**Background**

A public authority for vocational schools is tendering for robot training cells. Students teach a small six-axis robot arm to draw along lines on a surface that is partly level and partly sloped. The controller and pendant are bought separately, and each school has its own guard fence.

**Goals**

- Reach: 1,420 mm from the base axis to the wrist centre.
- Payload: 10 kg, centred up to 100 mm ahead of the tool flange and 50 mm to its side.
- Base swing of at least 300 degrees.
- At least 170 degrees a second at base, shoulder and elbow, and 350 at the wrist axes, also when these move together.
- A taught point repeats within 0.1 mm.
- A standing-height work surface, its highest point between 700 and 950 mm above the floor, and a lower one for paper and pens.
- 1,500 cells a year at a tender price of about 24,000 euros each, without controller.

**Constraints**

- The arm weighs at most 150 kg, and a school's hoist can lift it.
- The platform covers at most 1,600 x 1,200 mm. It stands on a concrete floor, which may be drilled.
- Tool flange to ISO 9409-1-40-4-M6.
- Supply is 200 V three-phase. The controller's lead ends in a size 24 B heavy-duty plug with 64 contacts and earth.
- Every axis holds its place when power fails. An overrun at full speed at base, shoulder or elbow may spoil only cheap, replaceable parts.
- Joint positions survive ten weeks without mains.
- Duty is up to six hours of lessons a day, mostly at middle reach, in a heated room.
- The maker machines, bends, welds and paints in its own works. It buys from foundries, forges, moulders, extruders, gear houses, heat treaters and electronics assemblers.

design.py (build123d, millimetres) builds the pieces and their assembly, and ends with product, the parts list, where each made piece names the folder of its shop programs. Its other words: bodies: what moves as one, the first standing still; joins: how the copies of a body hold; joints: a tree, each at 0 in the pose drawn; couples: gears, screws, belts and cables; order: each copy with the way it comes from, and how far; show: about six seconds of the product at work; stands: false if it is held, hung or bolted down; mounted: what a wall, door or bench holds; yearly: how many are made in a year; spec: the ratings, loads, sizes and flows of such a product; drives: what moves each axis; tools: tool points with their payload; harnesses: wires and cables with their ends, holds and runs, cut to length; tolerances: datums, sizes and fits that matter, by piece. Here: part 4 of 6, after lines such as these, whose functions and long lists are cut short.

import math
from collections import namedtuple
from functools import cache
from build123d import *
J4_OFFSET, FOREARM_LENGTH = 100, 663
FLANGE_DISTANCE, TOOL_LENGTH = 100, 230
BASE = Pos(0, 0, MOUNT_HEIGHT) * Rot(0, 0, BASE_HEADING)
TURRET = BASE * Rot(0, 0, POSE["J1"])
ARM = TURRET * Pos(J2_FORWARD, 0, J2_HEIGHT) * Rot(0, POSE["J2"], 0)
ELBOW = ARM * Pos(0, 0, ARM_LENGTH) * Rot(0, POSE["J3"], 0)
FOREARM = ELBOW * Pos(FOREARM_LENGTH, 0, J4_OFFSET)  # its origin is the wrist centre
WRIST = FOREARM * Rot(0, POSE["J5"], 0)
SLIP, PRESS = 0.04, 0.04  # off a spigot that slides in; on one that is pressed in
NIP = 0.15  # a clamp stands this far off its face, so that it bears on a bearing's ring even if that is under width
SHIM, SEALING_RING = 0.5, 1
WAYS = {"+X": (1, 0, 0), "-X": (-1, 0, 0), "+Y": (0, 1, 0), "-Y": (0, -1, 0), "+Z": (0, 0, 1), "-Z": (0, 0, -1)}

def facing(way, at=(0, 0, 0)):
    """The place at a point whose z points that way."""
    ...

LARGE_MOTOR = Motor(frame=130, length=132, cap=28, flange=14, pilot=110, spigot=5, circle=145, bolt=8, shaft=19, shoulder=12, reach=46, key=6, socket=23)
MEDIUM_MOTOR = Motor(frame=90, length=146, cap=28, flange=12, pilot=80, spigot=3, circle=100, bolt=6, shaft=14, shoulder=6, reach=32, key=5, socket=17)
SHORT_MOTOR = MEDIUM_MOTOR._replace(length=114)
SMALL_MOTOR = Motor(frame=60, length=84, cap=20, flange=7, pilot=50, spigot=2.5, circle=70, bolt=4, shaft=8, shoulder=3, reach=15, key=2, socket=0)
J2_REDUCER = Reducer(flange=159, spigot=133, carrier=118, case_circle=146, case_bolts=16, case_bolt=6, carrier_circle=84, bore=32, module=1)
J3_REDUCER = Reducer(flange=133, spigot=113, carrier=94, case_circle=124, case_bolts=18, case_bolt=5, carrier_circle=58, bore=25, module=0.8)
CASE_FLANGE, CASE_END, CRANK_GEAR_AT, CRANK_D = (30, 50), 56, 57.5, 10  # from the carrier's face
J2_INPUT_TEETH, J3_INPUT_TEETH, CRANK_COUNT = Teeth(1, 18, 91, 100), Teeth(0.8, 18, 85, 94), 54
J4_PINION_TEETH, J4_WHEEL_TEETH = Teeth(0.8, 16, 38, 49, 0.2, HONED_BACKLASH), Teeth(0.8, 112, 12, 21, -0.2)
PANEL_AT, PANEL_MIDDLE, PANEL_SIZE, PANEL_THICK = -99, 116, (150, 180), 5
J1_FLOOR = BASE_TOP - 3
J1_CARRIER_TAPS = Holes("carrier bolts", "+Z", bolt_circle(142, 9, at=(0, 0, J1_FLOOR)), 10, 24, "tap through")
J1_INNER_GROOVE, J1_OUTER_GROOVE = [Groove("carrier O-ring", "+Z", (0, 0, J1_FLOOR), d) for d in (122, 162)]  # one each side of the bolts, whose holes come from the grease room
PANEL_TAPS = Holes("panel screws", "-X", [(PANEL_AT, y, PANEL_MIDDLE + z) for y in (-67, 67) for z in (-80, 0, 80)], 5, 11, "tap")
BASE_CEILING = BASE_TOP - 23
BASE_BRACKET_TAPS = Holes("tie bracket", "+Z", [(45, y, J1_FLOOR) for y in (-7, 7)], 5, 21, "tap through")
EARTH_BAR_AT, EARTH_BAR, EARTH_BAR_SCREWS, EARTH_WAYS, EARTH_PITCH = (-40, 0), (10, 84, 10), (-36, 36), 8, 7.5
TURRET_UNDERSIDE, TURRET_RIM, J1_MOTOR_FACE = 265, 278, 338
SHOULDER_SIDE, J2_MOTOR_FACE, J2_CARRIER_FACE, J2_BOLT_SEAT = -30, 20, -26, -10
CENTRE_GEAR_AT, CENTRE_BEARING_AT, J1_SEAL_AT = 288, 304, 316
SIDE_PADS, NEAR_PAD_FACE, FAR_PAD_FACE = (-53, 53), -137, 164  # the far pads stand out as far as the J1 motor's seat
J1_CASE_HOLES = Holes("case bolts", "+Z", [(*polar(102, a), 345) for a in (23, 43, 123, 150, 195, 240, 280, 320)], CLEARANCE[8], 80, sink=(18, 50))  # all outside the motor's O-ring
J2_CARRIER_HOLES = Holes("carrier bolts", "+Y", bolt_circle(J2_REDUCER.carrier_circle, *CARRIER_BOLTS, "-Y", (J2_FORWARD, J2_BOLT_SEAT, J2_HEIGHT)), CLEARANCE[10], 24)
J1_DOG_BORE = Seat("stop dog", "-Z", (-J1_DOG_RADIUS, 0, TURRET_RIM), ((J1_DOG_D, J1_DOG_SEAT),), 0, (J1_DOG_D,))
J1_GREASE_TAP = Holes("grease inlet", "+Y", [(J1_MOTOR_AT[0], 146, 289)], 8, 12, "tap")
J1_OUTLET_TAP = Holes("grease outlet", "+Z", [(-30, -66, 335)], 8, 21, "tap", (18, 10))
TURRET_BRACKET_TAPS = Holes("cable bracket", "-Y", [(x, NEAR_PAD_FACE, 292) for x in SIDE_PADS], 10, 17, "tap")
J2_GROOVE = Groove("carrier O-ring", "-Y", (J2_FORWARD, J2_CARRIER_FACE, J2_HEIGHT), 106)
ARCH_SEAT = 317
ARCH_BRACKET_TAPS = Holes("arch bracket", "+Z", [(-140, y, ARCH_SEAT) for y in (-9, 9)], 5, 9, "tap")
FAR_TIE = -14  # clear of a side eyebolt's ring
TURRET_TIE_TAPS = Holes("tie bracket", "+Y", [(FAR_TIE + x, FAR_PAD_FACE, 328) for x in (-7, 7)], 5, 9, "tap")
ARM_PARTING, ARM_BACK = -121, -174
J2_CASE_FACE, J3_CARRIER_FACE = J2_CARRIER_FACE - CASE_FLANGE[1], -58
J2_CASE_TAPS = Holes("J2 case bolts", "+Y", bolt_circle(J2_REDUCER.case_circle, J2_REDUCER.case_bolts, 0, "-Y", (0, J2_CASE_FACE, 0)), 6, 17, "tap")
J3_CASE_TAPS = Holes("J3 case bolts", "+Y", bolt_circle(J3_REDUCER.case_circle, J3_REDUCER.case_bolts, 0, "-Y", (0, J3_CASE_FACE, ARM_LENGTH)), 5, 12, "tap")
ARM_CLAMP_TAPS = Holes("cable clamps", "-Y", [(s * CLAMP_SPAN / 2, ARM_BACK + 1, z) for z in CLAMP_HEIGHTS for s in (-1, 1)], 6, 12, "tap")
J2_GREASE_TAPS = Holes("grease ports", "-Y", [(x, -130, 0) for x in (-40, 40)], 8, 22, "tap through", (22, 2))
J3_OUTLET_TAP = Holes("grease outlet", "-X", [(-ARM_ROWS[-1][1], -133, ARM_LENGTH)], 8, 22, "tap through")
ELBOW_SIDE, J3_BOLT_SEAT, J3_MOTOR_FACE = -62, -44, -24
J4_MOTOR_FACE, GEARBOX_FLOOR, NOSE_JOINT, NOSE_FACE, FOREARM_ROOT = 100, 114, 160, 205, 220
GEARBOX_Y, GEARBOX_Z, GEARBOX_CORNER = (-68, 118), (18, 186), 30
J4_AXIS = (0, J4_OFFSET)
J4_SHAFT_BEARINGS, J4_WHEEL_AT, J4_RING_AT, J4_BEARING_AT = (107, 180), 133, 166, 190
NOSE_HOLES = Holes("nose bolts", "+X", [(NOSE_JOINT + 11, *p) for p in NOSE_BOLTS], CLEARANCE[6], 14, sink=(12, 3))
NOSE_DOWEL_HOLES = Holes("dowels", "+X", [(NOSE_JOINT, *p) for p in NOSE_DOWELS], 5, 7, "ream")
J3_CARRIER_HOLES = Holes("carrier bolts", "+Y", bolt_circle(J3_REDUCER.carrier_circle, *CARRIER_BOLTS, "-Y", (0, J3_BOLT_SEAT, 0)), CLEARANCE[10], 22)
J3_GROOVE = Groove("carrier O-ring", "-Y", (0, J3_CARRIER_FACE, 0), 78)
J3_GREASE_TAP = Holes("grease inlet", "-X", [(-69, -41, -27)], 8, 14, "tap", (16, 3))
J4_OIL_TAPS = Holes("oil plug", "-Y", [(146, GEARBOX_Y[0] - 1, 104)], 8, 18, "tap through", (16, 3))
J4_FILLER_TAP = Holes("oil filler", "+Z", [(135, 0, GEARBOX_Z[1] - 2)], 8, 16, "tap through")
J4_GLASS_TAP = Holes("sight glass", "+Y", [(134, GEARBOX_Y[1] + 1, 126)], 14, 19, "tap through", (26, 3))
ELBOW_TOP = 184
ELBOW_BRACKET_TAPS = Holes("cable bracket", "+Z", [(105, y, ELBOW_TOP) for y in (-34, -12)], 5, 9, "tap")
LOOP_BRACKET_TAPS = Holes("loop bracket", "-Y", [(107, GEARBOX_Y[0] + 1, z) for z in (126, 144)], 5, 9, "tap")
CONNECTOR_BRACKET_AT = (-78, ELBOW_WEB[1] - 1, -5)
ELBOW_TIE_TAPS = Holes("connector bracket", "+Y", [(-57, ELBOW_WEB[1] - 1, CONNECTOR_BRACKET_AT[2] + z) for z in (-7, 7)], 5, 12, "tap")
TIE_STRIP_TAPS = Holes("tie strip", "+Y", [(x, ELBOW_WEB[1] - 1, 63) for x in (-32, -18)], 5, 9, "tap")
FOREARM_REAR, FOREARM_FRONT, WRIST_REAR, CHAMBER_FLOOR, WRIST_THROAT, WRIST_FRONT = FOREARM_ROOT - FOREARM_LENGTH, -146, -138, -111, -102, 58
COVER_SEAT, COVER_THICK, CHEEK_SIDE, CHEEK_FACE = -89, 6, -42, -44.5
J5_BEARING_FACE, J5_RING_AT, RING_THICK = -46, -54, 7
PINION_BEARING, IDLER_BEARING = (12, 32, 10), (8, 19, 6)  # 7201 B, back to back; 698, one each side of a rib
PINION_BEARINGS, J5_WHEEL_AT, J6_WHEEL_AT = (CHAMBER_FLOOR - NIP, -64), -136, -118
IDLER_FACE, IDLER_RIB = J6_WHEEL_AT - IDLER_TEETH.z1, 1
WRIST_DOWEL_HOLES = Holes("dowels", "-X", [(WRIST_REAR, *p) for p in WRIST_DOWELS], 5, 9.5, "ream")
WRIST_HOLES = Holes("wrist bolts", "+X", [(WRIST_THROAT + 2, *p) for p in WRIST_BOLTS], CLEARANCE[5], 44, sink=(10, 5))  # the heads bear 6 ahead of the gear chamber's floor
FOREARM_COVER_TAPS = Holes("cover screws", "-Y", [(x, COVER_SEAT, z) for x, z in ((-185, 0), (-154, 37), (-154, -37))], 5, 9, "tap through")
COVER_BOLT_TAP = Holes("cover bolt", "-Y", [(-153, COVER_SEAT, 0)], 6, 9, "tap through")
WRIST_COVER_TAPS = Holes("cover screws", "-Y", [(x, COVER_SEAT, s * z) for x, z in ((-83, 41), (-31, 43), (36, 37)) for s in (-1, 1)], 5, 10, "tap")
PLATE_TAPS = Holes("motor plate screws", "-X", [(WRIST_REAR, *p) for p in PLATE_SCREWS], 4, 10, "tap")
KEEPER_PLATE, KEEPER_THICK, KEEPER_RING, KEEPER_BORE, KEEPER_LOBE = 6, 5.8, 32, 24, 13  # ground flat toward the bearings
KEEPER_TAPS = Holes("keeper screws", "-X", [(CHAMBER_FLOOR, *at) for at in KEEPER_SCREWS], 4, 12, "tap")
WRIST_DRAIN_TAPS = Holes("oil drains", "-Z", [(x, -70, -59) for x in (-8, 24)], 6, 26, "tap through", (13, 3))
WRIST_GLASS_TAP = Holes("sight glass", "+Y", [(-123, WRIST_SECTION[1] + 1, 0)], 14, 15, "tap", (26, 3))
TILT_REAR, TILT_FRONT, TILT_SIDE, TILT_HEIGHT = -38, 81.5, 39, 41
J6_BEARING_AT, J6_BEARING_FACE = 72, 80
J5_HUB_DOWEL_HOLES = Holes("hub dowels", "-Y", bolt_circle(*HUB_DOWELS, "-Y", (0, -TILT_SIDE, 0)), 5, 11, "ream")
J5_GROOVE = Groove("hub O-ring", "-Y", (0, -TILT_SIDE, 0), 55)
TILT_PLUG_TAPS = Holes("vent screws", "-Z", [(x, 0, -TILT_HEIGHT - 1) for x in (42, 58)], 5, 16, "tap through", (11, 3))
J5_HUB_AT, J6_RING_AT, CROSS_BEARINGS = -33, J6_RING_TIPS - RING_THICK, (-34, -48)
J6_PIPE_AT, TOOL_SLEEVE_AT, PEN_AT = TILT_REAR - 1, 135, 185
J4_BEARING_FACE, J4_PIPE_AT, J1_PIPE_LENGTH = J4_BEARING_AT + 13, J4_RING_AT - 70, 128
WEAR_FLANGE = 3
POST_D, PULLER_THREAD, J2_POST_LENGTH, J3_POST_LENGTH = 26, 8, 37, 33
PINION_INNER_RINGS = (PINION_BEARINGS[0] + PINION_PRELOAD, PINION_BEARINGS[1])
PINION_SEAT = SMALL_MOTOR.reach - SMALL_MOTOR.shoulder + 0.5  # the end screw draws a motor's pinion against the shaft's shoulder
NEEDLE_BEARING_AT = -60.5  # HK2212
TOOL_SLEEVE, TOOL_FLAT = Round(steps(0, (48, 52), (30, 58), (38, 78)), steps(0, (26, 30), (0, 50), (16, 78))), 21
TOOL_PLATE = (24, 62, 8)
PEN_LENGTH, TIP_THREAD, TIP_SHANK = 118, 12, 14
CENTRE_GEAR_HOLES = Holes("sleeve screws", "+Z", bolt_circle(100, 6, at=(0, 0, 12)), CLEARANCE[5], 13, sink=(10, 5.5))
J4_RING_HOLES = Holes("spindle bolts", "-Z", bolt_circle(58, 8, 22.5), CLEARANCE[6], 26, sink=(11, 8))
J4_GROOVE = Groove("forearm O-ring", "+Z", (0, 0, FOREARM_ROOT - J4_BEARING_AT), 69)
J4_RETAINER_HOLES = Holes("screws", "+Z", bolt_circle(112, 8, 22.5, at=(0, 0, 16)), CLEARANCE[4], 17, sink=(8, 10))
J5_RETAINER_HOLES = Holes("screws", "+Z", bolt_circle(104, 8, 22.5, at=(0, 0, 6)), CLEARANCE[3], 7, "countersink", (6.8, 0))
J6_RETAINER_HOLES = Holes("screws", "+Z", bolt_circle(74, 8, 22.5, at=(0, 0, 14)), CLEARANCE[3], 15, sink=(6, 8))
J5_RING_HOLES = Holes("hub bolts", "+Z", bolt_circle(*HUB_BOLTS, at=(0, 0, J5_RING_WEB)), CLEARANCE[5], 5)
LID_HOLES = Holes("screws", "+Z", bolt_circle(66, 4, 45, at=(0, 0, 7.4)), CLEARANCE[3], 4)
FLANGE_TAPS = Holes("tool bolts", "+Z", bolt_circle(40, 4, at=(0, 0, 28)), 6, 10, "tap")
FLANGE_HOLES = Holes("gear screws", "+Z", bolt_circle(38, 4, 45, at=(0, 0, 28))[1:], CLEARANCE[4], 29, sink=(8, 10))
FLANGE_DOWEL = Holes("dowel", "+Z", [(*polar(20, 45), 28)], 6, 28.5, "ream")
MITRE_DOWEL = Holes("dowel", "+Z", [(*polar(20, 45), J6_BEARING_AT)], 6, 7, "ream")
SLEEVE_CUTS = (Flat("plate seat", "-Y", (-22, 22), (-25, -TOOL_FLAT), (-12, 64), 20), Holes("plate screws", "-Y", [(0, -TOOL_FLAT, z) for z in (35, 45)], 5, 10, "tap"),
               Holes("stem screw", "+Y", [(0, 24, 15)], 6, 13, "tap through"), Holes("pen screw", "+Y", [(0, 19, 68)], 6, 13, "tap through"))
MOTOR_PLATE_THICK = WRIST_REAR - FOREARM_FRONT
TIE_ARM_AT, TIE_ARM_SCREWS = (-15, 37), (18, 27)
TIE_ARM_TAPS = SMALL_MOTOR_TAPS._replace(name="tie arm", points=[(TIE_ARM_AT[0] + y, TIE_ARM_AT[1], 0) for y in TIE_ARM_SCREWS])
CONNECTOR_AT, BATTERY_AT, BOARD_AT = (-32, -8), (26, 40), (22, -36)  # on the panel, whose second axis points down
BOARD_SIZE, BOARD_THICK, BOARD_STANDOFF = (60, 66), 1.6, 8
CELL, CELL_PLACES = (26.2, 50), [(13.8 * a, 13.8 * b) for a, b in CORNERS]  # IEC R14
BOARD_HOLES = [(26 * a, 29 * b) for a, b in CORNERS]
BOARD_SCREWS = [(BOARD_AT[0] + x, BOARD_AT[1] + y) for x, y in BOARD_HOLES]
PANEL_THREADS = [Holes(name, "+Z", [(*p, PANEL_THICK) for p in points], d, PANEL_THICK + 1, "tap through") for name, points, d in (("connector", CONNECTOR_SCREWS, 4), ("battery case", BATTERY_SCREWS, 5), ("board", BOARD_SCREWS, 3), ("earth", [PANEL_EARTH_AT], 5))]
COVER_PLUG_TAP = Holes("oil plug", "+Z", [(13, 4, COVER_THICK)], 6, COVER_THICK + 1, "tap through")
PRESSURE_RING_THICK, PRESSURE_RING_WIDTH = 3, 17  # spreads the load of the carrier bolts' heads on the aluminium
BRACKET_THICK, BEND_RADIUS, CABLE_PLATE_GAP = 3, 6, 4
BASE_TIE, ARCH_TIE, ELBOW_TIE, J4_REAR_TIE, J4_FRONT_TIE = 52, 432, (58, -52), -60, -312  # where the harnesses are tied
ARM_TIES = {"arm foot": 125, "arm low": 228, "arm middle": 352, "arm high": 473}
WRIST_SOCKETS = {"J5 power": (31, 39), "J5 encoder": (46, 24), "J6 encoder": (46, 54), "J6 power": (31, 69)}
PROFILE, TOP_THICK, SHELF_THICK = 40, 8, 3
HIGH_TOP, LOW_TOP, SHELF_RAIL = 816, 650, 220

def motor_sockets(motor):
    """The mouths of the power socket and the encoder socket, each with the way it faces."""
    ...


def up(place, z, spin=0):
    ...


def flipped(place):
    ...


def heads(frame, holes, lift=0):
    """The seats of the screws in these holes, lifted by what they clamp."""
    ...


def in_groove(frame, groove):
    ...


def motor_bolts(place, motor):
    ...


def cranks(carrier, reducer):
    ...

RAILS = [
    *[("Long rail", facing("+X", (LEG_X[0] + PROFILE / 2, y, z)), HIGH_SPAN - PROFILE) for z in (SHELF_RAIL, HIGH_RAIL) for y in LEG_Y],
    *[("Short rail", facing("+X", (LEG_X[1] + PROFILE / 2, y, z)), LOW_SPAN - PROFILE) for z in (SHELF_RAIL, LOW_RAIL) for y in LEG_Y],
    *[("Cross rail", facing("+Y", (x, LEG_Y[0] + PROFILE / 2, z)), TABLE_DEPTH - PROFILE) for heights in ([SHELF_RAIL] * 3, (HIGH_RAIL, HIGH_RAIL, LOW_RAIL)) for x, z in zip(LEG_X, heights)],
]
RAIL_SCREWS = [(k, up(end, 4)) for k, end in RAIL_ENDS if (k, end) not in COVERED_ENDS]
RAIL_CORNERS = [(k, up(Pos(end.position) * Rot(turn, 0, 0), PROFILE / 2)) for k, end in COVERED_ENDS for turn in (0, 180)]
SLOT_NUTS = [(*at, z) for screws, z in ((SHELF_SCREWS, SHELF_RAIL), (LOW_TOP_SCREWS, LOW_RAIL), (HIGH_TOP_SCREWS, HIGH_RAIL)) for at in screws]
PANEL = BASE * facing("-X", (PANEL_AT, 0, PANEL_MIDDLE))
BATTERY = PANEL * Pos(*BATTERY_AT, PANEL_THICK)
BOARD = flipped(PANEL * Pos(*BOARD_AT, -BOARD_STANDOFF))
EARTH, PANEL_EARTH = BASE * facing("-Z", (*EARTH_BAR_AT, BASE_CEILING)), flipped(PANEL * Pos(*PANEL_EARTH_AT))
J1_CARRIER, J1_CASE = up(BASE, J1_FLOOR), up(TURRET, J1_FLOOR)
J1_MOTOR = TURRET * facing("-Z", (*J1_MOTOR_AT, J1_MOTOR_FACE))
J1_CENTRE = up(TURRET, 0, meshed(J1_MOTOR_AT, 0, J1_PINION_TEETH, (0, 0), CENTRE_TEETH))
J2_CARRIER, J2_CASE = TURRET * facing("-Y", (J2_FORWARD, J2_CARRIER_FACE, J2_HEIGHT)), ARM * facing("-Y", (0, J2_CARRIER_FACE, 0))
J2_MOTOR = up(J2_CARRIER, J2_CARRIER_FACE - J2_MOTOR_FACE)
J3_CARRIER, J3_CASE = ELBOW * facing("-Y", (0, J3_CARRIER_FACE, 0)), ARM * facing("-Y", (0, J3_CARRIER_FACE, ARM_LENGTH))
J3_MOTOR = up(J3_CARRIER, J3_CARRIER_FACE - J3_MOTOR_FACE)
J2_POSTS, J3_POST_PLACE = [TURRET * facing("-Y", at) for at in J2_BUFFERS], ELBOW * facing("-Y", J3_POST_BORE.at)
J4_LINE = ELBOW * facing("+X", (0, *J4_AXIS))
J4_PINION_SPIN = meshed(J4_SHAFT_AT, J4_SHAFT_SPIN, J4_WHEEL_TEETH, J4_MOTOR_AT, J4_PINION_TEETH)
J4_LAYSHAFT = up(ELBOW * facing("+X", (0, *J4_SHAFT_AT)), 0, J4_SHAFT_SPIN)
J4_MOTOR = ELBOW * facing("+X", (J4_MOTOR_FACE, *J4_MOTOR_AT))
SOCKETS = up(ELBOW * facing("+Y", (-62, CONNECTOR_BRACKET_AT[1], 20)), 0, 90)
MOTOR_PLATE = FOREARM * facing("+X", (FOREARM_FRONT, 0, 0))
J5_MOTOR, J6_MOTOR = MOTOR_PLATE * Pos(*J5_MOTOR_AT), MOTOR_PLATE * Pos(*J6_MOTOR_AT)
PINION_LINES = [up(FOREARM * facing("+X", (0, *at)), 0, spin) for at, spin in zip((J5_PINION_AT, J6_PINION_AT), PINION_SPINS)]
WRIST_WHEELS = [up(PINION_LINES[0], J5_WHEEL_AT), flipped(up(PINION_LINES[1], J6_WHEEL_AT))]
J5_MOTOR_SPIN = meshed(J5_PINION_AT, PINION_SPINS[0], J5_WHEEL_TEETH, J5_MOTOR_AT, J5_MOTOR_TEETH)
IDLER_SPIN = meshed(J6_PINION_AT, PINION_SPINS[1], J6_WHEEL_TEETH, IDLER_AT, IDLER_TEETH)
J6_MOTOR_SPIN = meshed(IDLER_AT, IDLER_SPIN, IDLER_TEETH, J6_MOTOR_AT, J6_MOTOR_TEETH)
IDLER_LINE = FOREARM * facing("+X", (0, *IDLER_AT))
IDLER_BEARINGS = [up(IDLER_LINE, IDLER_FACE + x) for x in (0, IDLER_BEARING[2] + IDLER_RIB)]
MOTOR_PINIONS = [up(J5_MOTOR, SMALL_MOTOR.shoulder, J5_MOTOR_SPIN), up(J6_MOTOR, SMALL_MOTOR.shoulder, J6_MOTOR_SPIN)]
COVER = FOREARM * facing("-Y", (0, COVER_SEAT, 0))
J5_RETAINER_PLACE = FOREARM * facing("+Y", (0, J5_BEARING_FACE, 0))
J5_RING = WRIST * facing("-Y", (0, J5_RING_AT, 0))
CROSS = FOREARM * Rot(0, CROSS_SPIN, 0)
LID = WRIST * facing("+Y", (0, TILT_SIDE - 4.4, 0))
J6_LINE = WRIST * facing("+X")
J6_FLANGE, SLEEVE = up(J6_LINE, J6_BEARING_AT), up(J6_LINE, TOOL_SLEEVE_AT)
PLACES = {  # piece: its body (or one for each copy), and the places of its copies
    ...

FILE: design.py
    "Earth washer": ("ground", [*[EARTH * Pos(0, y, EARTH_BAR[2]) for y in EARTH_BAR_SCREWS], PANEL_EARTH]),
    "Earth screw": ("ground", [EARTH * Pos(0, y, EARTH_BAR[2] + 1) for y in EARTH_BAR_SCREWS]),
    "Panel earth screw": ("ground", [up(PANEL_EARTH, 1)]),
    "Connector panel": ("ground", [PANEL]),
    "Panel screw": ("ground", heads(BASE, PANEL_TAPS, PANEL_THICK)),
    "Base connector": ("ground", [PANEL * Pos(*CONNECTOR_AT, PANEL_THICK)]),
    "Connector screw": ("ground", heads(PANEL, PANEL_THREADS[0], 4)),
    "Battery case": ("ground", [BATTERY]),
    "Battery cap": ("ground", [up(BATTERY, 3)]),
    "Cell bridge": ("ground", [BATTERY * Pos(0, y, 3) for _, y in CELL_PLACES[::2]]),
    "Cell": ("ground", [*[BATTERY * Pos(*at, 3 - CELL[1] / 2) * Rot(180 * (k % 2), 0, 0) * Pos(0, 0, -CELL[1] / 2) for k, at in enumerate(CELL_PLACES)]]),
    "Battery screw": ("ground", heads(PANEL, PANEL_THREADS[1], 6)),
    "Standoff": ("ground", [*[flipped(PANEL * Pos(*at)) for at in BOARD_SCREWS]]),
    "Encoder board": ("ground", [BOARD]),
    "Board screw": ("ground", [*[BOARD * Pos(*at, BOARD_THICK) for at in BOARD_HOLES]]),
    "Base bracket": ("ground", [BASE * facing("-Z", (16, 0, BASE_CEILING))]),
    "Tie bracket": ("turret", [up(TURRET * facing("+Y", (FAR_TIE, FAR_PAD_FACE, 299)), 0, -90)]),
    "Arch bracket": ("turret", [up(TURRET * Pos(-116, 0), ARCH_SEAT, 180)]),
    "Shoulder bracket": ("turret", [up(TURRET * facing("-Y", (0, NEAR_PAD_FACE, 270)), 0, 90)]),
    "Elbow bracket": ("elbow", [up(ELBOW, ELBOW_TOP)]),
    "Loop bracket": ("elbow", [ELBOW * facing("-Y", (0, GEARBOX_Y[0] + 1, 0))]),
    "Connector bracket": ("elbow", [up(ELBOW * facing("+Y", CONNECTOR_BRACKET_AT), BRACKET_THICK)]),
    "Socket bracket": ("elbow", [SOCKETS]),
    "Tie strip": ("elbow", [ELBOW * facing("-Y", (0, CONNECTOR_BRACKET_AT[1] + BRACKET_THICK, 0))]),
    "Base bracket screw": ("ground", [BASE * facing("-Z", (x, y, BASE_CEILING - BRACKET_THICK)) for x, y, _ in BASE_BRACKET_TAPS.points]),
    "Turret bracket screw": ("turret", [*heads(TURRET, ARCH_BRACKET_TAPS, BRACKET_THICK), *heads(TURRET, TURRET_TIE_TAPS, BRACKET_THICK)]),
    "Shoulder bracket bolt": ("turret", heads(TURRET, TURRET_BRACKET_TAPS, BRACKET_THICK)),
    "Elbow bracket screw": ("elbow", [at for taps in (ELBOW_BRACKET_TAPS, TIE_STRIP_TAPS, LOOP_BRACKET_TAPS) for at in heads(ELBOW, taps, BRACKET_THICK)]),
    "Connector bracket screw": ("elbow", heads(ELBOW, ELBOW_TIE_TAPS, 2 * BRACKET_THICK)),
    "J1 cable pipe": ("ground", [up(J1_CARRIER, -4)]),
    "J1 wear ring": ("ground", [flipped(up(J1_CARRIER, J1_PIPE_LENGTH - 4 + WEAR_FLANGE))]),
    "J1 pipe O-ring": ("ground", [up(J1_CARRIER, 4.5)]),
    "J1 carrier inner O-ring": ("ground", [in_groove(BASE, J1_INNER_GROOVE)]),
    "J1 carrier outer O-ring": ("ground", [in_groove(BASE, J1_OUTER_GROOVE)]),
    "J1 reducer carrier": ("ground", [J1_CARRIER]),
    "J1 reducer case": ("turret", [J1_CASE]),
    "J1 reducer sleeve": ("J1 centre gear", [up(J1_CENTRE, J1_FLOOR)]),
    "J1 oil seal": ("turret", [up(J1_CASE, 8)]),
    "J1 case O-ring": ("turret", [up(TURRET, TURRET_UNDERSIDE + 3.5)]),
    "J1 carrier bolt": ("ground", heads(BASE, J1_CARRIER_TAPS, 49)),
    "Centre gear": ("J1 centre gear", [up(J1_CENTRE, CENTRE_GEAR_AT)]),
    "Centre gear screw": ("J1 centre gear", heads(up(J1_CENTRE, CENTRE_GEAR_AT), CENTRE_GEAR_HOLES)),
    "Centre bearing outer ring": ("turret", [up(TURRET, CENTRE_BEARING_AT)]),
    "Centre bearing inner ring": ("J1 centre gear", [up(TURRET, CENTRE_BEARING_AT)]),
    "J1 pipe seal": ("turret", [flipped(up(TURRET, J1_SEAL_AT + 8))]),
    "Turret": ("turret", [TURRET]),
    "J1 case bolt": ("turret", heads(TURRET, J1_CASE_HOLES)),
    "J1 stop dog": ("turret", [TURRET * facing("-Z", J1_DOG_BORE.at)]),
    "J1 grease plug ring": ("turret", [*heads(TURRET, J1_GREASE_TAP), *heads(TURRET, J1_OUTLET_TAP)]),
    "J1 grease plug": ("turret", [*heads(TURRET, J1_GREASE_TAP, SEALING_RING), *heads(TURRET, J1_OUTLET_TAP, SEALING_RING)]),
    "J1 motor stator": ("turret", [up(J1_MOTOR, 0, 180)]),
    "J1 motor rotor": ("J1 rotor", [J1_MOTOR]),
    "J1 motor brake": ("turret", [up(J1_MOTOR, 0, 180)]),
    "J1 motor encoder": ("turret", [up(J1_MOTOR, 0, 180)]),
    "J1 motor O-ring": ("turret", [up(J1_MOTOR, LARGE_MOTOR.spigot + 1.2)]),
    "J1 motor bolt": ("turret", motor_bolts(J1_MOTOR, LARGE_MOTOR)),

    "J1 pinion": ("J1 rotor", [flipped(up(J1_MOTOR, LARGE_MOTOR.shoulder + 39))]),
    "J1 spring washer": ("J1 rotor", [up(J1_MOTOR, LARGE_MOTOR.reach + 0.5)]),
    "J1 pinion nut": ("J1 rotor", [up(J1_MOTOR, LARGE_MOTOR.reach + 2.7)]),
    "J2 stop post": ("turret", J2_POSTS),
    "J2 buffer": ("turret", [up(at, J2_POST_LENGTH) for at in J2_POSTS]),
    "J2 carrier O-ring": ("turret", [in_groove(TURRET, J2_GROOVE)]),
    "J2 reducer case": ("arm", [J2_CASE]),
    "J2 reducer carrier": ("turret", [J2_CARRIER]),
    "J2 reducer crank": (("J2 crank 1", "J2 crank 2", "J2 crank 3"), cranks(J2_CARRIER, J2_REDUCER)),
    "J2 oil seal": ("arm", [up(J2_CASE, 8)]),
    "J2 case O-ring": ("arm", [up(J2_CASE, CASE_FLANGE[1] + 3)]),
    "J2 case bolt": ("arm", heads(ARM, J2_CASE_TAPS, 20)),
    "J2 pressure ring": ("turret", [up(J2_CARRIER, J2_CARRIER_FACE - J2_BOLT_SEAT - PRESSURE_RING_THICK)]),
    "J2 carrier bolt": ("turret", heads(TURRET, J2_CARRIER_HOLES, PRESSURE_RING_THICK)),
    "J2 motor stator": ("turret", [up(J2_MOTOR, 0, -90)]),
    "J2 motor rotor": ("J2 rotor", [J2_MOTOR]),
    "J2 motor brake": ("turret", [up(J2_MOTOR, 0, -90)]),
    "J2 motor encoder": ("turret", [up(J2_MOTOR, 0, -90)]),
    "J2 motor O-ring": ("turret", [up(J2_MOTOR, LARGE_MOTOR.spigot + 1.2)]),
    "J2 motor bolt": ("turret", motor_bolts(J2_MOTOR, LARGE_MOTOR)),
    "J2 input gear": ("J2 rotor", [up(J2_MOTOR, LARGE_MOTOR.shoulder)]),
    "Draw nut": ("J2 rotor", [up(J2_MOTOR, LARGE_MOTOR.reach)]),
    "J2 draw bolt": ("J2 rotor", [up(J2_MOTOR, LARGE_MOTOR.shoulder + J2_INPUT_TEETH.z1)]),
    "Lower arm": ("arm", [ARM]),
    "J2 grease plug ring": ("arm", heads(ARM, J2_GREASE_TAPS)),
    "J2 grease plug": ("arm", heads(ARM, J2_GREASE_TAPS, SEALING_RING)),
    "J3 outlet plug": ("arm", heads(ARM, J3_OUTLET_TAP)),
    "Cable plate": ("arm", [ARM * facing("-Y", (0, ARM_BACK + 1 - CABLE_PLATE_GAP, 0))]),
    "Cable plate spacer": ("arm", heads(ARM, ARM_CLAMP_TAPS)),
    "Cable plate screw": ("arm", heads(ARM, ARM_CLAMP_TAPS, CABLE_PLATE_GAP + BRACKET_THICK)),
    "J3 reducer case": ("arm", [J3_CASE]),
    "J3 reducer carrier": ("elbow", [J3_CARRIER]),
    "J3 reducer crank": (("J3 crank 1", "J3 crank 2", "J3 crank 3"), cranks(J3_CARRIER, J3_REDUCER)),
    "J3 oil seal": ("arm", [up(J3_CASE, 8)]),
    "J3 case O-ring": ("arm", [up(J3_CASE, CASE_FLANGE[1] + 3)]),
    "J3 case bolt": ("arm", heads(ARM, J3_CASE_TAPS, 20)),
    "J3 pressure ring": ("elbow", [up(J3_CARRIER, J3_CARRIER_FACE - J3_BOLT_SEAT - PRESSURE_RING_THICK)]),
    "J3 carrier bolt": ("elbow", heads(ELBOW, J3_CARRIER_HOLES, PRESSURE_RING_THICK)),
    "Elbow housing": ("elbow", [ELBOW]),
    "J3 stop post": ("elbow", [J3_POST_PLACE]),
    "J3 buffer": ("elbow", [up(J3_POST_PLACE, J3_POST_LENGTH)]),
    "J3 carrier O-ring": ("elbow", [in_groove(ELBOW, J3_GROOVE)]),
    "J3 motor stator": ("elbow", [up(J3_MOTOR, 0, 180)]),
    "J3 motor rotor": ("J3 rotor", [J3_MOTOR]),
    "J3 motor brake": ("elbow", [up(J3_MOTOR, 0, 180)]),
    "J3 motor encoder": ("elbow", [up(J3_MOTOR, 0, 180)]),
    "J3 motor O-ring": ("elbow", [up(J3_MOTOR, SHORT_MOTOR.spigot + 0.8)]),
    "J3 motor bolt": ("elbow", motor_bolts(J3_MOTOR, SHORT_MOTOR)),
    "J3 input gear": ("J3 rotor", [up(J3_MOTOR, MEDIUM_MOTOR.shoulder)]),
    "J3 draw bolt": ("J3 rotor", [up(J3_MOTOR, MEDIUM_MOTOR.shoulder + J3_INPUT_TEETH.z1)]),
    "J4 motor stator": ("elbow", [J4_MOTOR]),
    "J4 motor rotor": ("J4 rotor", [up(J4_MOTOR, 0, J4_PINION_SPIN)]),
    "J4 motor brake": ("elbow", [J4_MOTOR]),
    "J4 motor encoder": ("elbow", [J4_MOTOR]),
    "J4 motor O-ring": ("elbow", [up(J4_MOTOR, MEDIUM_MOTOR.spigot + 0.8)]),
    "J4 motor bolt": ("elbow", motor_bolts(J4_MOTOR, MEDIUM_MOTOR)),
    "J4 pinion": ("J4 rotor", [up(J4_MOTOR, MEDIUM_MOTOR.shoulder, J4_PINION_SPIN)]),
    "J4 draw bolt": ("J4 rotor", [up(J4_MOTOR, MEDIUM_MOTOR.shoulder + J4_PINION_TEETH.z1)]),
    "J4 compound shaft": ("J4 shaft", [up(J4_LAYSHAFT, J4_SHAFT_BEARINGS[0])]),
    "J4 wheel": ("J4 shaft", [up(J4_LAYSHAFT, J4_WHEEL_AT)]),
    "J4 wheel key": ("J4 shaft", [up(J4_LAYSHAFT, J4_SHAFT_BEARINGS[0])]),
    "J4 shaft bearing outer ring": ("elbow", [up(J4_LAYSHAFT, x) for x in J4_SHAFT_BEARINGS]),
    "J4 shaft bearing inner ring": ("J4 shaft", [up(J4_LAYSHAFT, x) for x in J4_SHAFT_BEARINGS]),
    "J4 pipe seal": ("elbow", [up(J4_LINE, GEARBOX_FLOOR - 8)]),
    "J3 grease plug ring": ("elbow", heads(ELBOW, J3_GREASE_TAP)),
    "J3 grease plug": ("elbow", heads(ELBOW, J3_GREASE_TAP, SEALING_RING)),
    "J4 oil plug ring": ("elbow", [*heads(ELBOW, J4_OIL_TAPS), *heads(ELBOW, J4_FILLER_TAP)]),
    "J4 oil plug": ("elbow", [*heads(ELBOW, J4_OIL_TAPS, SEALING_RING), *heads(ELBOW, J4_FILLER_TAP, SEALING_RING)]),
    "Sight glass ring": (("elbow", "forearm"), [*heads(ELBOW, J4_GLASS_TAP), *heads(FOREARM, WRIST_GLASS_TAP)]),
    "Sight glass": (("elbow", "forearm"), [*heads(ELBOW, J4_GLASS_TAP, 0.8 * SEALING_RING), *heads(FOREARM, WRIST_GLASS_TAP, 0.8 * SEALING_RING)]),
    "J4 nose": ("elbow", [ELBOW]),
    "Nose dowel": ("elbow", heads(ELBOW, NOSE_DOWEL_HOLES, -6.5)),
    "Nose bolt": ("elbow", heads(ELBOW, NOSE_HOLES)),
    "J4 bearing outer ring": ("elbow", [up(J4_LINE, J4_BEARING_AT)]),
    "J4 bearing inner ring": ("forearm", [up(J4_LINE, J4_BEARING_AT)]),
    "J4 retainer": ("elbow", [up(J4_LINE, J4_BEARING_FACE)]),
    "J4 retainer screw": ("elbow", heads(up(J4_LINE, J4_BEARING_FACE), J4_RETAINER_HOLES)),
    "J4 oil seal": ("elbow", [flipped(up(J4_LINE, FOREARM_ROOT - 1))]),
    "J4 spindle": ("forearm", [up(J4_LINE, J4_BEARING_AT)]),
    "J4 ring gear": ("forearm", [up(J4_LINE, J4_RING_AT)]),
    "J4 cable pipe": ("forearm", [up(J4_LINE, J4_PIPE_AT)]),
    "J4 wear ring": ("forearm", [up(J4_LINE, J4_PIPE_AT - WEAR_FLANGE)]),
    "Forearm bolt": ("forearm", heads(up(J4_LINE, J4_RING_AT), J4_RING_HOLES)),
    "Forearm O-ring": ("forearm", [up(J4_LINE, FOREARM_ROOT + 4.8)]),
    "Spindle O-ring": ("forearm", [in_groove(up(J4_LINE, J4_BEARING_AT), J4_GROOVE)]),
    "Forearm": ("forearm", [FOREARM]),
    "Motor plate": ("forearm", [MOTOR_PLATE]),
    "Motor plate screw": ("forearm", heads(FOREARM, PLATE_TAPS, MOTOR_PLATE_THICK)),
    "Wrist dowel": ("forearm", heads(FOREARM, WRIST_DOWEL_HOLES, -9)),
    "Tie arm": ("forearm", [FOREARM * facing("-X", (FOREARM_FRONT, *TIE_ARM_AT))]),
    "Tie arm screw": ("forearm", heads(MOTOR_PLATE, TIE_ARM_TAPS, BRACKET_THICK)),
    "Wrist gearbox": ("forearm", [FOREARM]),
    "Wrist bolt": ("forearm", heads(FOREARM, WRIST_HOLES)),
    "Wrist drain plug ring": ("forearm", heads(FOREARM, WRIST_DRAIN_TAPS)),
    "Wrist drain plug": ("forearm", heads(FOREARM, WRIST_DRAIN_TAPS, SEALING_RING)),
    "J5 motor stator": ("forearm", [up(J5_MOTOR, 0, 180)]),
    "J5 motor rotor": ("J5 rotor", [up(J5_MOTOR, 0, J5_MOTOR_SPIN)]),
    "J5 motor brake": ("forearm", [up(J5_MOTOR, 0, 180)]),
    "J5 motor encoder": ("forearm", [up(J5_MOTOR, 0, 180)]),
    "J5 motor O-ring": ("forearm", [up(J5_MOTOR, SMALL_MOTOR.spigot + 0.6)]),
    "J5 motor bolt": ("forearm", motor_bolts(J5_MOTOR, SMALL_MOTOR)),
    "J6 motor stator": ("forearm", [J6_MOTOR]),
    "J6 motor rotor": ("J6 rotor", [up(J6_MOTOR, 0, J6_MOTOR_SPIN)]),
    "J6 motor brake": ("forearm", [J6_MOTOR]),
    "J6 motor encoder": ("forearm", [J6_MOTOR]),
    "J6 motor O-ring": ("forearm", [up(J6_MOTOR, SMALL_MOTOR.spigot + 0.6)]),
    "J6 motor bolt": ("forearm", motor_bolts(J6_MOTOR, SMALL_MOTOR)),
    "J5 motor pinion": ("J5 rotor", MOTOR_PINIONS[:1]),
    "J6 drive shaft": ("J6 rotor", MOTOR_PINIONS[1:]),
    "Pinion washer": (("J5 rotor", "J6 rotor"), [up(at, PINION_SEAT) for at in MOTOR_PINIONS]),
    "Pinion screw": (("J5 rotor", "J6 rotor"), [up(at, PINION_SEAT + 1) for at in MOTOR_PINIONS]),
    "Idler": ("J6 idler", [up(IDLER_LINE, IDLER_FACE, IDLER_SPIN)]),
    "Idler bearing outer ring": ("J6 idler", IDLER_BEARINGS),
    "Idler bearing inner ring": ("forearm", IDLER_BEARINGS),
    "Idler spacer": ("forearm", [up(IDLER_BEARINGS[0], IDLER_BEARING[2])]),
    "Idler pin": ("forearm", [flipped(up(IDLER_LINE, CHAMBER_FLOOR + 1.8))]),
    "Idler washer": ("forearm", [flipped(up(IDLER_LINE, IDLER_FACE))]),
    "Idler screw": ("forearm", [flipped(up(IDLER_LINE, IDLER_FACE - 1))]),
    "Hypoid pinion": (("J5 pinion", "J6 pinion"), [up(line, J5_WHEEL_AT) for line in PINION_LINES]),
    "J5 pinion bearing outer ring": ("forearm", [up(PINION_LINES[0], x) for x in PINION_BEARINGS]),
    "J5 pinion bearing inner ring": ("J5 pinion", [up(PINION_LINES[0], x) for x in PINION_INNER_RINGS]),
    "J6 pinion bearing outer ring": ("forearm", [up(PINION_LINES[1], x) for x in PINION_BEARINGS]),
    "J6 pinion bearing inner ring": ("J6 pinion", [up(PINION_LINES[1], x) for x in PINION_INNER_RINGS]),
    "Inner spacer": (("J5 pinion", "J6 pinion"), [up(line, PINION_BEARINGS[0] + PINION_BEARING[2]) for line in PINION_LINES]),
    "Outer spacer": ("forearm", [up(line, PINION_BEARINGS[0] + PINION_BEARING[2]) for line in PINION_LINES]),
    "Preload nut": (("J5 pinion", "J6 pinion"), [flipped(up(line, PINION_INNER_RINGS[0])) for line in PINION_LINES]),
    "J5 wheel": ("J5 pinion", WRIST_WHEELS[:1]),
    "J6 wheel": ("J6 pinion", WRIST_WHEELS[1:]),
    "Wrist wheel pin": (("J5 pinion", "J6 pinion"), [wheel * facing("+X", (-8, 0, 13)) for wheel in WRIST_WHEELS]),
    "Bearing keeper": ("forearm", [FOREARM * facing("+X", (PINION_BEARINGS[0] - KEEPER_THICK, 0, 0))]),
    "Keeper screw": ("forearm", heads(FOREARM, KEEPER_TAPS, KEEPER_THICK + NIP)),
    "J5 bearing outer ring": ("forearm", [FOREARM * facing("+Y", (0, J5_RING_AT, 0))]),
    "J5 bearing inner ring": ("wrist", [FOREARM * facing("+Y", (0, J5_RING_AT, 0))]),
    "J5 retainer": ("forearm", [J5_RETAINER_PLACE]),
    "J5 retainer screw": ("forearm", heads(J5_RETAINER_PLACE, J5_RETAINER_HOLES)),
    "J5 oil seal": ("forearm", [flipped(up(J5_RETAINER_PLACE, 6))]),
    "J5 hub": ("wrist", [WRIST * facing("-Y", (0, J5_HUB_AT, 0))]),
    "J5 hub dowel": ("wrist", heads(WRIST, J5_HUB_DOWEL_HOLES, -8)),
    "J5 shim": ("wrist", [J5_RING]),
    "J5 hub O-ring": ("wrist", [in_groove(WRIST, J5_GROOVE)]),
    "J5 ring gear": ("wrist", [J5_RING]),
    "J5 hub bolt": ("wrist", heads(J5_RING, J5_RING_HOLES)),
    "Tilting housing": ("wrist", [WRIST]),
    "Vent screw ring": ("wrist", heads(WRIST, TILT_PLUG_TAPS)),
    "Vent screw": ("wrist", heads(WRIST, TILT_PLUG_TAPS, SEALING_RING)),
    "Cross shaft": ("J6 cross shaft", [CROSS * facing("-Y")]),
    "Mitre bearing outer ring": ("wrist", [CROSS * facing("-Y", (0, CROSS_BEARINGS[0], 0))]),
    "Mitre bearing inner ring": ("J6 cross shaft", [CROSS * facing("-Y", (0, CROSS_BEARINGS[0], 0))]),
    "Cross spacer": ("J6 cross shaft", [CROSS * facing("+Y", (0, CROSS_BEARINGS[1], 0))]),
    "Cross shaft bearing outer ring": ("wrist", [CROSS * facing("-Y", (0, CROSS_BEARINGS[1], 0))]),
    "Cross shaft bearing inner ring": ("J6 cross shaft", [CROSS * facing("-Y", (0, CROSS_BEARINGS[1], 0))]),
    "Needle bearing cup": ("wrist", [CROSS * facing("-Y", (0, NEEDLE_BEARING_AT, 0))]),
    "Needle bearing cage": ("J6 cross shaft", [CROSS * facing("-Y", (0, NEEDLE_BEARING_AT, 0))]),
    "J6 shim": ("J6 cross shaft", [CROSS * facing("-Y", (0, y, 0)) for y in (CROSS_BEARINGS[0] + SHIM, CROSS_BEARINGS[1] - 6)]),
    "Cross key": ("J6 cross shaft", [CROSS * facing("-Y")]),
    "J6 ring gear": ("J6 cross shaft", [CROSS * facing("+Y", (0, J6_RING_AT, 0))]),
    "Cross shaft washer": ("J6 cross shaft", [CROSS * facing("-Y", (0, J6_RING_AT + 4, 0))]),
    "Cross shaft screw": ("J6 cross shaft", [CROSS * facing("-Y", (0, J6_RING_AT + 2.5, 0))]),
    "Cover O-ring": ("forearm", [up(COVER, -0.8)]),
    "Side cover": ("forearm", [COVER]),
    "Cover screw": ("forearm", [*heads(FOREARM, FOREARM_COVER_TAPS, COVER_THICK), *heads(FOREARM, WRIST_COVER_TAPS, COVER_THICK)]),
    "Cover bolt": ("forearm", heads(FOREARM, COVER_BOLT_TAP, COVER_THICK)),
    "Wrist oil plug ring": ("forearm", heads(COVER, COVER_PLUG_TAP)),
    "Wrist oil plug": ("forearm", heads(COVER, COVER_PLUG_TAP, SEALING_RING)),
    "Wrist lid": ("wrist", [LID]),
    "Lid O-ring": ("wrist", [up(LID, -0.8)]),
    "Lid screw": ("wrist", heads(LID, LID_HOLES)),
    "J6 mitre gear": ("flange", [J6_LINE]),
    "J6 bearing outer ring": ("wrist", [J6_FLANGE]),
    "J6 bearing inner ring": ("flange", [J6_FLANGE]),
    "J6 retainer": ("wrist", [up(J6_LINE, J6_BEARING_FACE)]),
    "J6 retainer screw": ("wrist", heads(up(J6_LINE, J6_BEARING_FACE), J6_RETAINER_HOLES)),
    "J6 oil seal": ("wrist", [flipped(up(J6_LINE, J6_BEARING_FACE + 14))]),
    "J6 pipe seal": ("wrist", [up(J6_LINE, TILT_REAR)]),
    "Flange": ("flange", [J6_FLANGE]),
    "Flange screw": ("flange", heads(J6_FLANGE, FLANGE_HOLES)),
    "Flange dowel": ("flange", heads(J6_LINE, MITRE_DOWEL, -6)),
    "J6 pipe": ("flange", [up(J6_LINE, J6_PIPE_AT)]),
    "Wear ring": ("flange", [up(J6_LINE, J6_PIPE_AT - 3)]),
    "Tool adapter": ("flange", [up(J6_LINE, FLANGE_DISTANCE - 5)]),
    "Tool dowel": ("flange", heads(J6_FLANGE, FLANGE_DOWEL, -5)),
    "Tool bolt": ("flange", heads(J6_FLANGE, FLANGE_TAPS, 8)),
    "Tool sleeve": ("flange", [SLEEVE]),
    "Tool set screw": ("flange", [*heads(SLEEVE, SLEEVE_CUTS[2], 1 - SLIP / 2), *heads(SLEEVE, SLEEVE_CUTS[3], 1 - SLIP)]),
    "Tool plate": ("flange", [SLEEVE * facing("-Y", (0, -TOOL_FLAT, 0))]),
    "Tool plate screw": ("flange", heads(SLEEVE, SLEEVE_CUTS[1], TOOL_PLATE[2])),
    "Pen": ("flange", [up(J6_LINE, PEN_AT)]),
    "Pen tip": ("flange", [up(J6_LINE, PEN_AT + PEN_LENGTH - TIP_SHANK)]),
}


def places(piece):
    return PLACES[piece][1]


def copies(*pieces):
    """All copies of each piece; a copy's own name stands for itself."""
    return [name for piece in pieces for name in ([f"{piece}-{k + 1}" for k in range(len(places(piece)))] if piece in PLACES else [piece])]


def point(frame, *at):
    return [round(v, 3) for v in (frame * Pos(*at)).position]


def direction(frame, *way):
    return [round(v, 7) for v in ((frame * Pos(*way)).position - frame.position)]


def bodies():
    found = {}
    for piece, (body, _) in PLACES.items():
        for k, name in enumerate(copies(piece)):
            found.setdefault(body if isinstance(body, str) else body[k], []).append(name)
    return found


# ================================================================ wiring
# Rails, all but the 6 V from the controller's cabinet through the base connector:
#   200 V three-phase from the six-axis amplifier, one channel a motor: J1, J2 12 A (peak 24), J3 4 A (peak 12), J4 5 A, J5, J6 1.6 A (peak 5)
#   24 V for the six brakes, 2.6 A in all, from the brake output of the stop board; the stop buttons on cabinet and pendant cut amplifier and brakes
#   5 V, 0.6 A for the six encoders, whose serial pairs go to the amplifier's feedback input
#   6 V from the four C cells, through the fuse and diode of the encoder board, keeps the turn counts while the cabinet is off
# Each motor has six fine-stranded wires for phases, earth and brake. Its encoder has three thin cables of one twisted pair each; the serial pair is screened.
# In the J1 and J4 pipes they all lie loose in a braid, and twist by 450 and 462 degrees a metre; the screened pair, which bears least, is good for 620.
# Earth comes in on the connector's leading earth contact and goes to a bar in the base; each motor and the panel has a terminal of its own there.
# The screens have a pin in every plug, and meet on the encoder board, whose standoffs earth them to the panel. Breaker and mains fuses are in the cabinet.
SERVOS = {  # axis: motor, mm2 of its wires, amps a phase, amps of the brake
    "J1": (LARGE_MOTOR, 2.5, 12, 0.6), "J2": (LARGE_MOTOR, 2.5, 12, 0.6), "J3": (SHORT_MOTOR, 0.75, 4, 0.4),
    "J4": (MEDIUM_MOTOR, 0.75, 5, 0.4), "J5": (SMALL_MOTOR, 0.5, 1.6, 0.3), "J6": (SMALL_MOTOR, 0.5, 1.6, 0.3)}
WRIST_AXES = ("J5", "J6")
# The contacts for U, V, W, earth and brake. The round 5+PE inserts have a leading earth contact on their shell; the Mini-Fit has a long earth pin.
POWER_PINS = {"M23": (1, 2, 6, "PE", 4, 5), "M17": (1, 2, 6, "PE", 4, 5), "M12": (1, 2, 3, "PE", 4, 5), "Mini-Fit": (1, 2, 3, 4, 5, 6)}
HEADER_PINS = {axis: 7 + k for k, axis in enumerate(SERVOS)}  # no two encoder plugs on the board are alike
FEEDBACK_NETS = ["+5V", "0V", "+5V", "0V", *[f"{axis}_{line}" for axis in SERVOS for line in ("RQ", "XRQ")], "SCREEN"]
FEEDBACK_PIN = 45  # the first in the base connector; three empty rows part it from the motors' pins
PAIR_COLOURS = ("red", "black", "yellow", "green", "orange", "white", "brown", "blue", "grey", "pink", "violet", "white", "yellow", "black", "orange", "blue")
BUNDLE_SIDE = ARM_BACK - 23  # the middle of the harness on the lower arm


def encoder_nets(axis):
    return ["+5V", "0V", f"{axis}_RQ", f"{axis}_XRQ", "+6V", "0V", "SCREEN"]


def power_lines(axis):
    """Net, colour and amps of each of a motor's power wires."""
    _, _, amps, brake = SERVOS[axis]
    return [(f"{axis}_U", "brown", amps), (f"{axis}_V", "black", amps), (f"{axis}_W", "grey", amps), ("PE", "green-yellow", 0), (f"{axis}_BK", "white", brake), (f"{axis}_BKC", "blue", brake)]


def power_wires(axis, pins, plug):
    sizes = [f"{SERVOS[axis][1]} mm2 flex 600 V"] * 4 + ["0.5 mm2 flex"] * 2
    return [[net, pins[k], f"{axis} power.{POWER_PINS[plug][k]}", f"{sizes[k]} {colour}", amps] for k, (net, colour, amps) in enumerate(power_lines(axis))]


def base_pins(number):
    """Where a motor's wires start: phases and brake in the connector, its earth on the bar."""
    pins = [f"base.{5 * number + k + 1}" for k in range(5)]
    return [*pins[:3], f"motor earths.{number + 1}", *pins[3:]]


def screened_pairs(nets, start, finish, first_pin):
    colours = [*PAIR_COLOURS[:len(nets) - 1], "screen"]
    cores = [[net, str(first_pin + k), str(k + 1), colour, 0.3 * (net in ("+5V", "0V"))] for k, (net, colour) in enumerate(zip(nets, colours))]
    return {"kind": f"{len(nets) // 2}x2x0.14 screened twisted-pair torsion robot cable", "from": start, "to": finish, "cores": cores}


def encoder_cables(axis, start, finish):
    """Supply, serial pair and battery."""
    nets, colours = encoder_nets(axis), [*PAIR_COLOURS[:6], "screen"]
    return [{"kind": f"{kind} twisted-pair torsion robot cable", "d": d, "from": start, "to": finish, "cores": [[nets[pin - 1], str(pin), str(pin), colours[pin - 1], amps] for pin in pins]}
            for kind, d, pins, amps in (("1x2x0.2", 2.7, (1, 2), 0.3), ("1x2x0.14 screened", 2.9, (3, 4, 7), 0), ("1x2x0.2", 2.7, (5, 6), 0.01))]


def branch(*via):
    """A run to one end, in a sleeve."""
    return {"via": list(via), "cover": "sleeve"}


def end(on, by, place, **more):
    return {"on": on, "by": by, "at": point(place, 0, 0, 0), "out": direction(place, 0, 0, 1), **more}


def motor_ends(axis, frame=None, *exits):
    """The two plugs of a motor; exits are the ways in which the cables leave angled ones."""
    motor, ends = SERVOS[axis][0], {}
    plugs = (("stator", f"M{motor.socket} 6"), ("encoder", "M12 8")) if motor.socket else (("encoder", "Mini-Fit 2x3"), ("encoder", "Micro-Fit 2x4"))
    for k, (job, (part, plug), (at, way)) in enumerate(zip(("power", "encoder"), plugs, motor_sockets(motor))):
        angled = {"exit": direction(frame, *WAYS[exits[k]])} if exits else {}
        ends[f"{axis} {job}"] = end(f"{axis} motor {part}-1", plug, places(f"{axis} motor stator")[0] * facing(way, at), keyed="by a marker sleeve that names its axis", **angled)
    return ends


def tie(on, frame, at, way):
    return {"tie": on, "at": point(frame, *at), "along": direction(frame, *WAYS.get(way, way))}


def led(frame, *points):
    return [point(frame, *at) for at in points]


def inline(name, way, mates):
    """One half of a sealed, screw-locked pair in the socket bracket."""
    place = SOCKETS * facing(way, (BRACKET_THICK * (way == "+X"), *WRIST_SOCKETS[name]))
    return end("Socket bracket-1", "M12 power 6" if "power" in name else "M12 8", place, mates=mates, keyed="by a marker sleeve that names its axis")


def earth_terminals(first, count):
    at = EARTH_PITCH * (first + (count - EARTH_WAYS) / 2)
    return end("Earth bar-1", "ferrule", EARTH * Pos(0, at, EARTH_BAR[2]), row=direction(EARTH, 0, 1, 0), pitch=EARTH_PITCH)


ARM_HARNESS = {
    "name": "Arm", "after": "Elbow bracket screw-4",
    "ends": {
        "base": end("Connector panel-1", "heavy-duty", flipped(PANEL * Pos(CONNECTOR_AT[0], CONNECTOR_AT[1] + 30, PANEL_THICK - 12)), drawn="Base connector-1", amps=16),
        "motor earths": earth_terminals(0, 6), "earth": earth_terminals(6, 2),
        "panel earth": {"on": "Panel earth screw-1", "by": "ring M5", "at": point(PANEL_EARTH, 0, 0, 1), "out": direction(BASE, 0, 0, 1), "row": direction(PANEL_EARTH, 0, 0, 1)},
        "feedback": {"board": "Encoder board-1", "ref": "J7"},
        **{f"{axis} board": {"board": "Encoder board-1", "ref": axis} for axis in SERVOS},
        **motor_ends("J1", TURRET, "-Z", "-Y"), **motor_ends("J2", TURRET, "+Y", "-X"), **motor_ends("J3", ELBOW, "-Z", "-X"), **motor_ends("J4", ELBOW, "-Z", "-X"),
        **{name: inline(name, "+X", f"Wrist.{name} plug") for name in WRIST_SOCKETS},
    },
    "holds": {
        "pipe": tie("Base bracket-1", BASE, (2, 0, BASE_TIE), "+Z"),
        "arch": tie("Arch bracket-1", TURRET, (-102, 0, ARCH_TIE), "-Z"),
        "far side": tie("Tie bracket-1", TURRET, (FAR_TIE, 196, 310), "+X"),
        "shoulder rear": tie("Shoulder bracket-1", TURRET, (-42, -201, 289), "+X"), "shoulder": tie("Shoulder bracket-1", TURRET, (30, -201, 289), "+X"),
        **{name: tie("Cable plate-1", ARM, (0, BUNDLE_SIDE, z), "+Z") for name, z in ARM_TIES.items()},
        "nose": tie("Loop bracket-1", ELBOW, (200, -87, 133), (-0.6, 0, 0.8)), "elbow": tie("Elbow bracket-1", ELBOW, (*ELBOW_TIE, 171), (-0.75, 0.65, 0.05)),
        "rear": tie("Connector bracket-1", ELBOW, (-64, 28, CONNECTOR_BRACKET_AT[2]), "-Z"),
    },
    "runs": [
        ["feedback", 130, "base"], ["base", 135, "earth"], ["earth", 165, "panel earth"],
        ["base", 175, *led(BASE, (-25, -10, 18)), "pipe"], branch("motor earths", 210, *led(BASE, (-42, -4, 50), (-22, -4, 20)), "pipe"),
        *[[f"{axis} board", 215, *led(BASE, (-44, 26, 66), (-24, 14, 20)), "pipe"] for axis in SERVOS],
        {"via": ["pipe", 568, *led(TURRET, (0, 0, 300), (0, 0, 430), (-52, 0, 490)), "arch"], "cover": "braid"},
        branch("arch", 165, "J1 power"), branch("arch", 195, "J1 encoder"),
        {"via": ["arch", 331, *led(TURRET, (-115, 60, 340), (-95, 170, 315)), "far side"], "cover": "sleeve 15"}, branch("far side", 207, "J2 power"), branch("far side", 182, "J2 encoder"),
        {"via": ["arch", 305, *led(TURRET, (-110, -70, 345), (-100, -165, 298)), "shoulder rear", 72, "shoulder"], "cover": "sleeve 28"},
        {"via": ["shoulder", 372, *led(ARM, (-33, BUNDLE_SIDE, -73), (-10, BUNDLE_SIDE, -12)), "arm foot", 103, "arm low"], "cover": "grey sleeve 32"},
        {"via": ["arm low", 124, "arm middle", 121, "arm high"], "cover": "sleeve 28"},
        {"via": ["arm high", 508, *led(ELBOW, (85, -205, -45), (197, -200, -45), (275, -140, -3), (245, -95, 70)), "nose"], "cover": "grey sleeve 32"},
        {"via": ["nose", 166, *led(ELBOW, (135, -84, 170)), "elbow"], "cover": "grey sleeve 24"},
        {"via": ["elbow", 248, *led(ELBOW, (-25, 0, 120)), "rear"], "cover": "sleeve 20"},
        branch("rear", 110, "J3 power"), branch("rear", 215, "J3 encoder"), branch("rear", 250, "J4 power"), branch("rear", 185, "J4 encoder"),
        *[branch("rear", length, name) for name, length in zip(WRIST_SOCKETS, (80, 135, 125, 80))],
    ],
    "wires": [
        ["PE", "base.PE", "earth.1", "2.5 mm2 flex 600 V green-yellow"], ["PE", "panel earth.1", "earth.2", "2.5 mm2 flex 600 V green-yellow"],
        *[wire for k, axis in enumerate(SERVOS) for wire in power_wires(axis, base_pins(k), f"M{SERVOS[axis][0].socket or 12}")],
    ],
    "cables": [screened_pairs(FEEDBACK_NETS, "base", "feedback", FEEDBACK_PIN), *[cable for axis in SERVOS for cable in encoder_cables(axis, f"{axis} board", f"{axis} encoder")]],
}

# The wrist harness is tied to the wrist on the bench. A cord draws its crimped contacts through the J4 pipe, and the four M12 housings go on behind the elbow.
# They stay on when a motor is changed: the wrist is drawn forward on the harness's tails, and the motor is unplugged.
WRIST_HARNESS = {
    "name": "Wrist", "after": "Tie arm screw-2",
    "ends": {**motor_ends("J5"), **motor_ends("J6"), **{f"{name} plug": {**inline(name, "-X", f"Arm.{name}"), "fitted_in_place": True, "after": ARM_HARNESS["after"]} for name in WRIST_SOCKETS}},
    "holds": {"behind J4": {**tie("Tie strip-1", ELBOW, (J4_REAR_TIE, -22.5, J4_OFFSET), "+X"), "after": ARM_HARNESS["after"]}, "forearm": tie("Tie arm-1", FOREARM, (J4_FRONT_TIE, -13.5, 2.5), "+X")},
    "runs": [
        *[branch("behind J4", length, f"{name} plug") for name, length in zip(WRIST_SOCKETS, (80, 95, 110, 105))],
        {"via": ["behind J4", 428, *led(ELBOW, (90, *J4_AXIS), (230, *J4_AXIS)), "forearm"], "cover": "braid"},
        *[["forearm", length, name] for name, length in zip(WRIST_SOCKETS, (80, 66, 60, 75))],
    ],
    "wires": [wire for axis in WRIST_AXES for wire in power_wires(axis, [f"{axis} power plug.{pin}" for pin in POWER_PINS["M12"]], "Mini-Fit")],
    "cables": [cable for axis in WRIST_AXES for cable in encoder_cables(axis, f"{axis} encoder plug", f"{axis} encoder")],
}
BATTERY_LEADS = {
    "name": "Battery", "after": "Battery screw-1",
    "ends": {"case": end("Battery case-1", "lead", BATTERY * facing("-Y", (20, -29, -45))), "board": {"board": "Encoder board-1", "ref": "J8"}},
    "runs": [["case", 85, "board"]],
    "wires": [["BAT", "case.1", "board.1", "AWG24 red", 0.01], ["0V", "case.2", "board.2", "AWG24 black", 0.01]],
}


# ================================================================ order of assembly
def fit(travel, *pieces, way=(0, 0, 1), **more):
    """A step in which the pieces come along the first one's own axis; a negative travel brings them from its other end."""
    names = copies(*pieces)
    piece, _, number = names[0].rpartition("-")
    return {"put": names, "from": direction(places(piece)[int(number) - 1], *[math.copysign(1, travel) * v for v in way]), "travel": abs(travel), **more}


def first(*pieces):
    return {"put": copies(*pieces)}


def bench(name, steps, frame, way, travel, **more):
    """A group that is built aside and then offered up."""
    return [{"group": name, "steps": steps}, {"put": ["@" + name], "from": direction(frame, *WAYS[way]), "travel": travel, **more}]


def plug_steps(plug):
    return [fit(15, f"{plug} ring"), fit(25, plug)]


def post_steps(axis):
    return [fit(50, f"{axis} stop post"), fit(40, f"{axis} buffer")]


def bearing(name, number=1):
    return f"{name} outer ring-{number}", f"{name} inner ring-{number}"


def motor_steps(axis, place, travel, *gear_steps):
    unit_parts = [f"{axis} motor {part}" for part in ("stator", "rotor", "brake", "encoder")]
    return [fit(-20, f"{axis} motor O-ring"), *bench(f"{axis} motor", [first(*unit_parts), *gear_steps], place, "-Z", travel), fit(40, f"{axis} motor bolt")]


def reducer_steps(axis, third):
    return [first(*[f"{axis} reducer {part}" for part in ("case", "carrier", third)]), fit(-20, f"{axis} oil seal"), fit(40, f"{axis} case O-ring")]


def cartridge_steps(axis, k):
    steps = [first(f"Hypoid pinion-{k}"), fit(-90, *bearing(f"{axis} pinion bearing", 2)), fit(-90, f"Inner spacer-{k}"), fit(-90, f"Outer spacer-{k}"), fit(-40, *bearing(f"{axis} pinion bearing")),
             fit(30, f"Preload nut-{k}")]
    return [*bench(f"{axis} cartridge", steps, FOREARM, "+X", 35), fit(25 if k == 2 else -25, f"{axis} wheel"), fit(20, f"Wrist wheel pin-{k}")]


def rail_steps(heights):
    """Each rail takes its slot nuts and its screws or connectors, and slides down the slots of its legs."""
    out = []
    for k, (piece, at, length) in enumerate(RAILS):
        name = f"{piece}-{sum(row[0] == piece for row in RAILS[:k + 1])}"
        z, ends = at.position.Z, [point(at, 0, 0, along) for along in (0, length)]
        nuts = [f"Slot nut-{n + 1}" for n, nut in enumerate(SLOT_NUTS) if sum(math.dist(nut, end) for end in ends) < length + 1]
        if round(z) in heights:
            steps = [first(name), *[fit(length, nut, way=(1, 0, 0)) for nut in nuts], *[fit(30, f"Rail screw-{n + 1}") for n, (rail, _) in enumerate(RAIL_SCREWS) if rail == k],
                     *[fit(-30, f"Corner connector-{n + 1}", way=(1, 0, 0)) for n, (rail, _) in enumerate(RAIL_CORNERS) if rail == k]]
            out += bench(f"rail {k + 1}", steps, Pos(), "+Z", HIGH_TOP + PROFILE - z)
    return out


PANEL_STEPS = [
    first("Connector panel"), fit(10, "Earth washer-3"), fit(15, "Panel earth screw"), fit(30, "Base connector"), fit(50, "Connector screw"), fit(10, "Standoff"), fit(20, "Encoder board"), fit(15, "Board screw"),
    fit(60, "Battery case"), {"put": copies("Cell"), "from": direction(PANEL, 0, 0, 1), "travel": 60}, *bench("cap", [first("Battery cap"), fit(-10, "Cell bridge")], BATTERY, "+Z", 20), fit(20, "Battery screw"),
]
ARM_STEPS = [
    first("Lower arm"), *bench("J2 reducer", reducer_steps("J2", "crank"), ARM, "+Y", 60), fit(50, "J2 case bolt"),
    *bench("J3 reducer", reducer_steps("J3", "crank"), ARM, "+Y", 60), fit(50, "J3 case bolt"), *plug_steps("J2 grease plug"), fit(20, "J3 outlet plug"),
    fit(10, "Cable plate spacer"), fit(20, "Cable plate"), fit(25, "Cable plate screw"),
]
FOREARM_STEPS = [
    first("J4 nose"), fit(20, *bearing("J4 bearing")), fit(40, "J4 spindle"), fit(30, "J4 retainer"), fit(25, "J4 retainer screw"), fit(-15, "J4 oil seal"),
    fit(-35, *bearing("J4 shaft bearing", 2)), *bench("J4 ring", [first("J4 ring gear"), fit(-25, "J4 cable pipe"), fit(-20, "J4 wear ring")], ELBOW, "-X", 45),
    fit(10, "Forearm O-ring"), fit(10, "Spindle O-ring"), fit(20, "Forearm", way=(1, 0, 0)), fit(90, "Forearm bolt"),
]
FLANGE_STEPS = [first("Flange"), fit(-15, *bearing("J6 bearing")), fit(-15, "J6 pipe"), fit(-120, "J6 mitre gear"), fit(40, "Flange screw"), fit(40, "Flange dowel")]
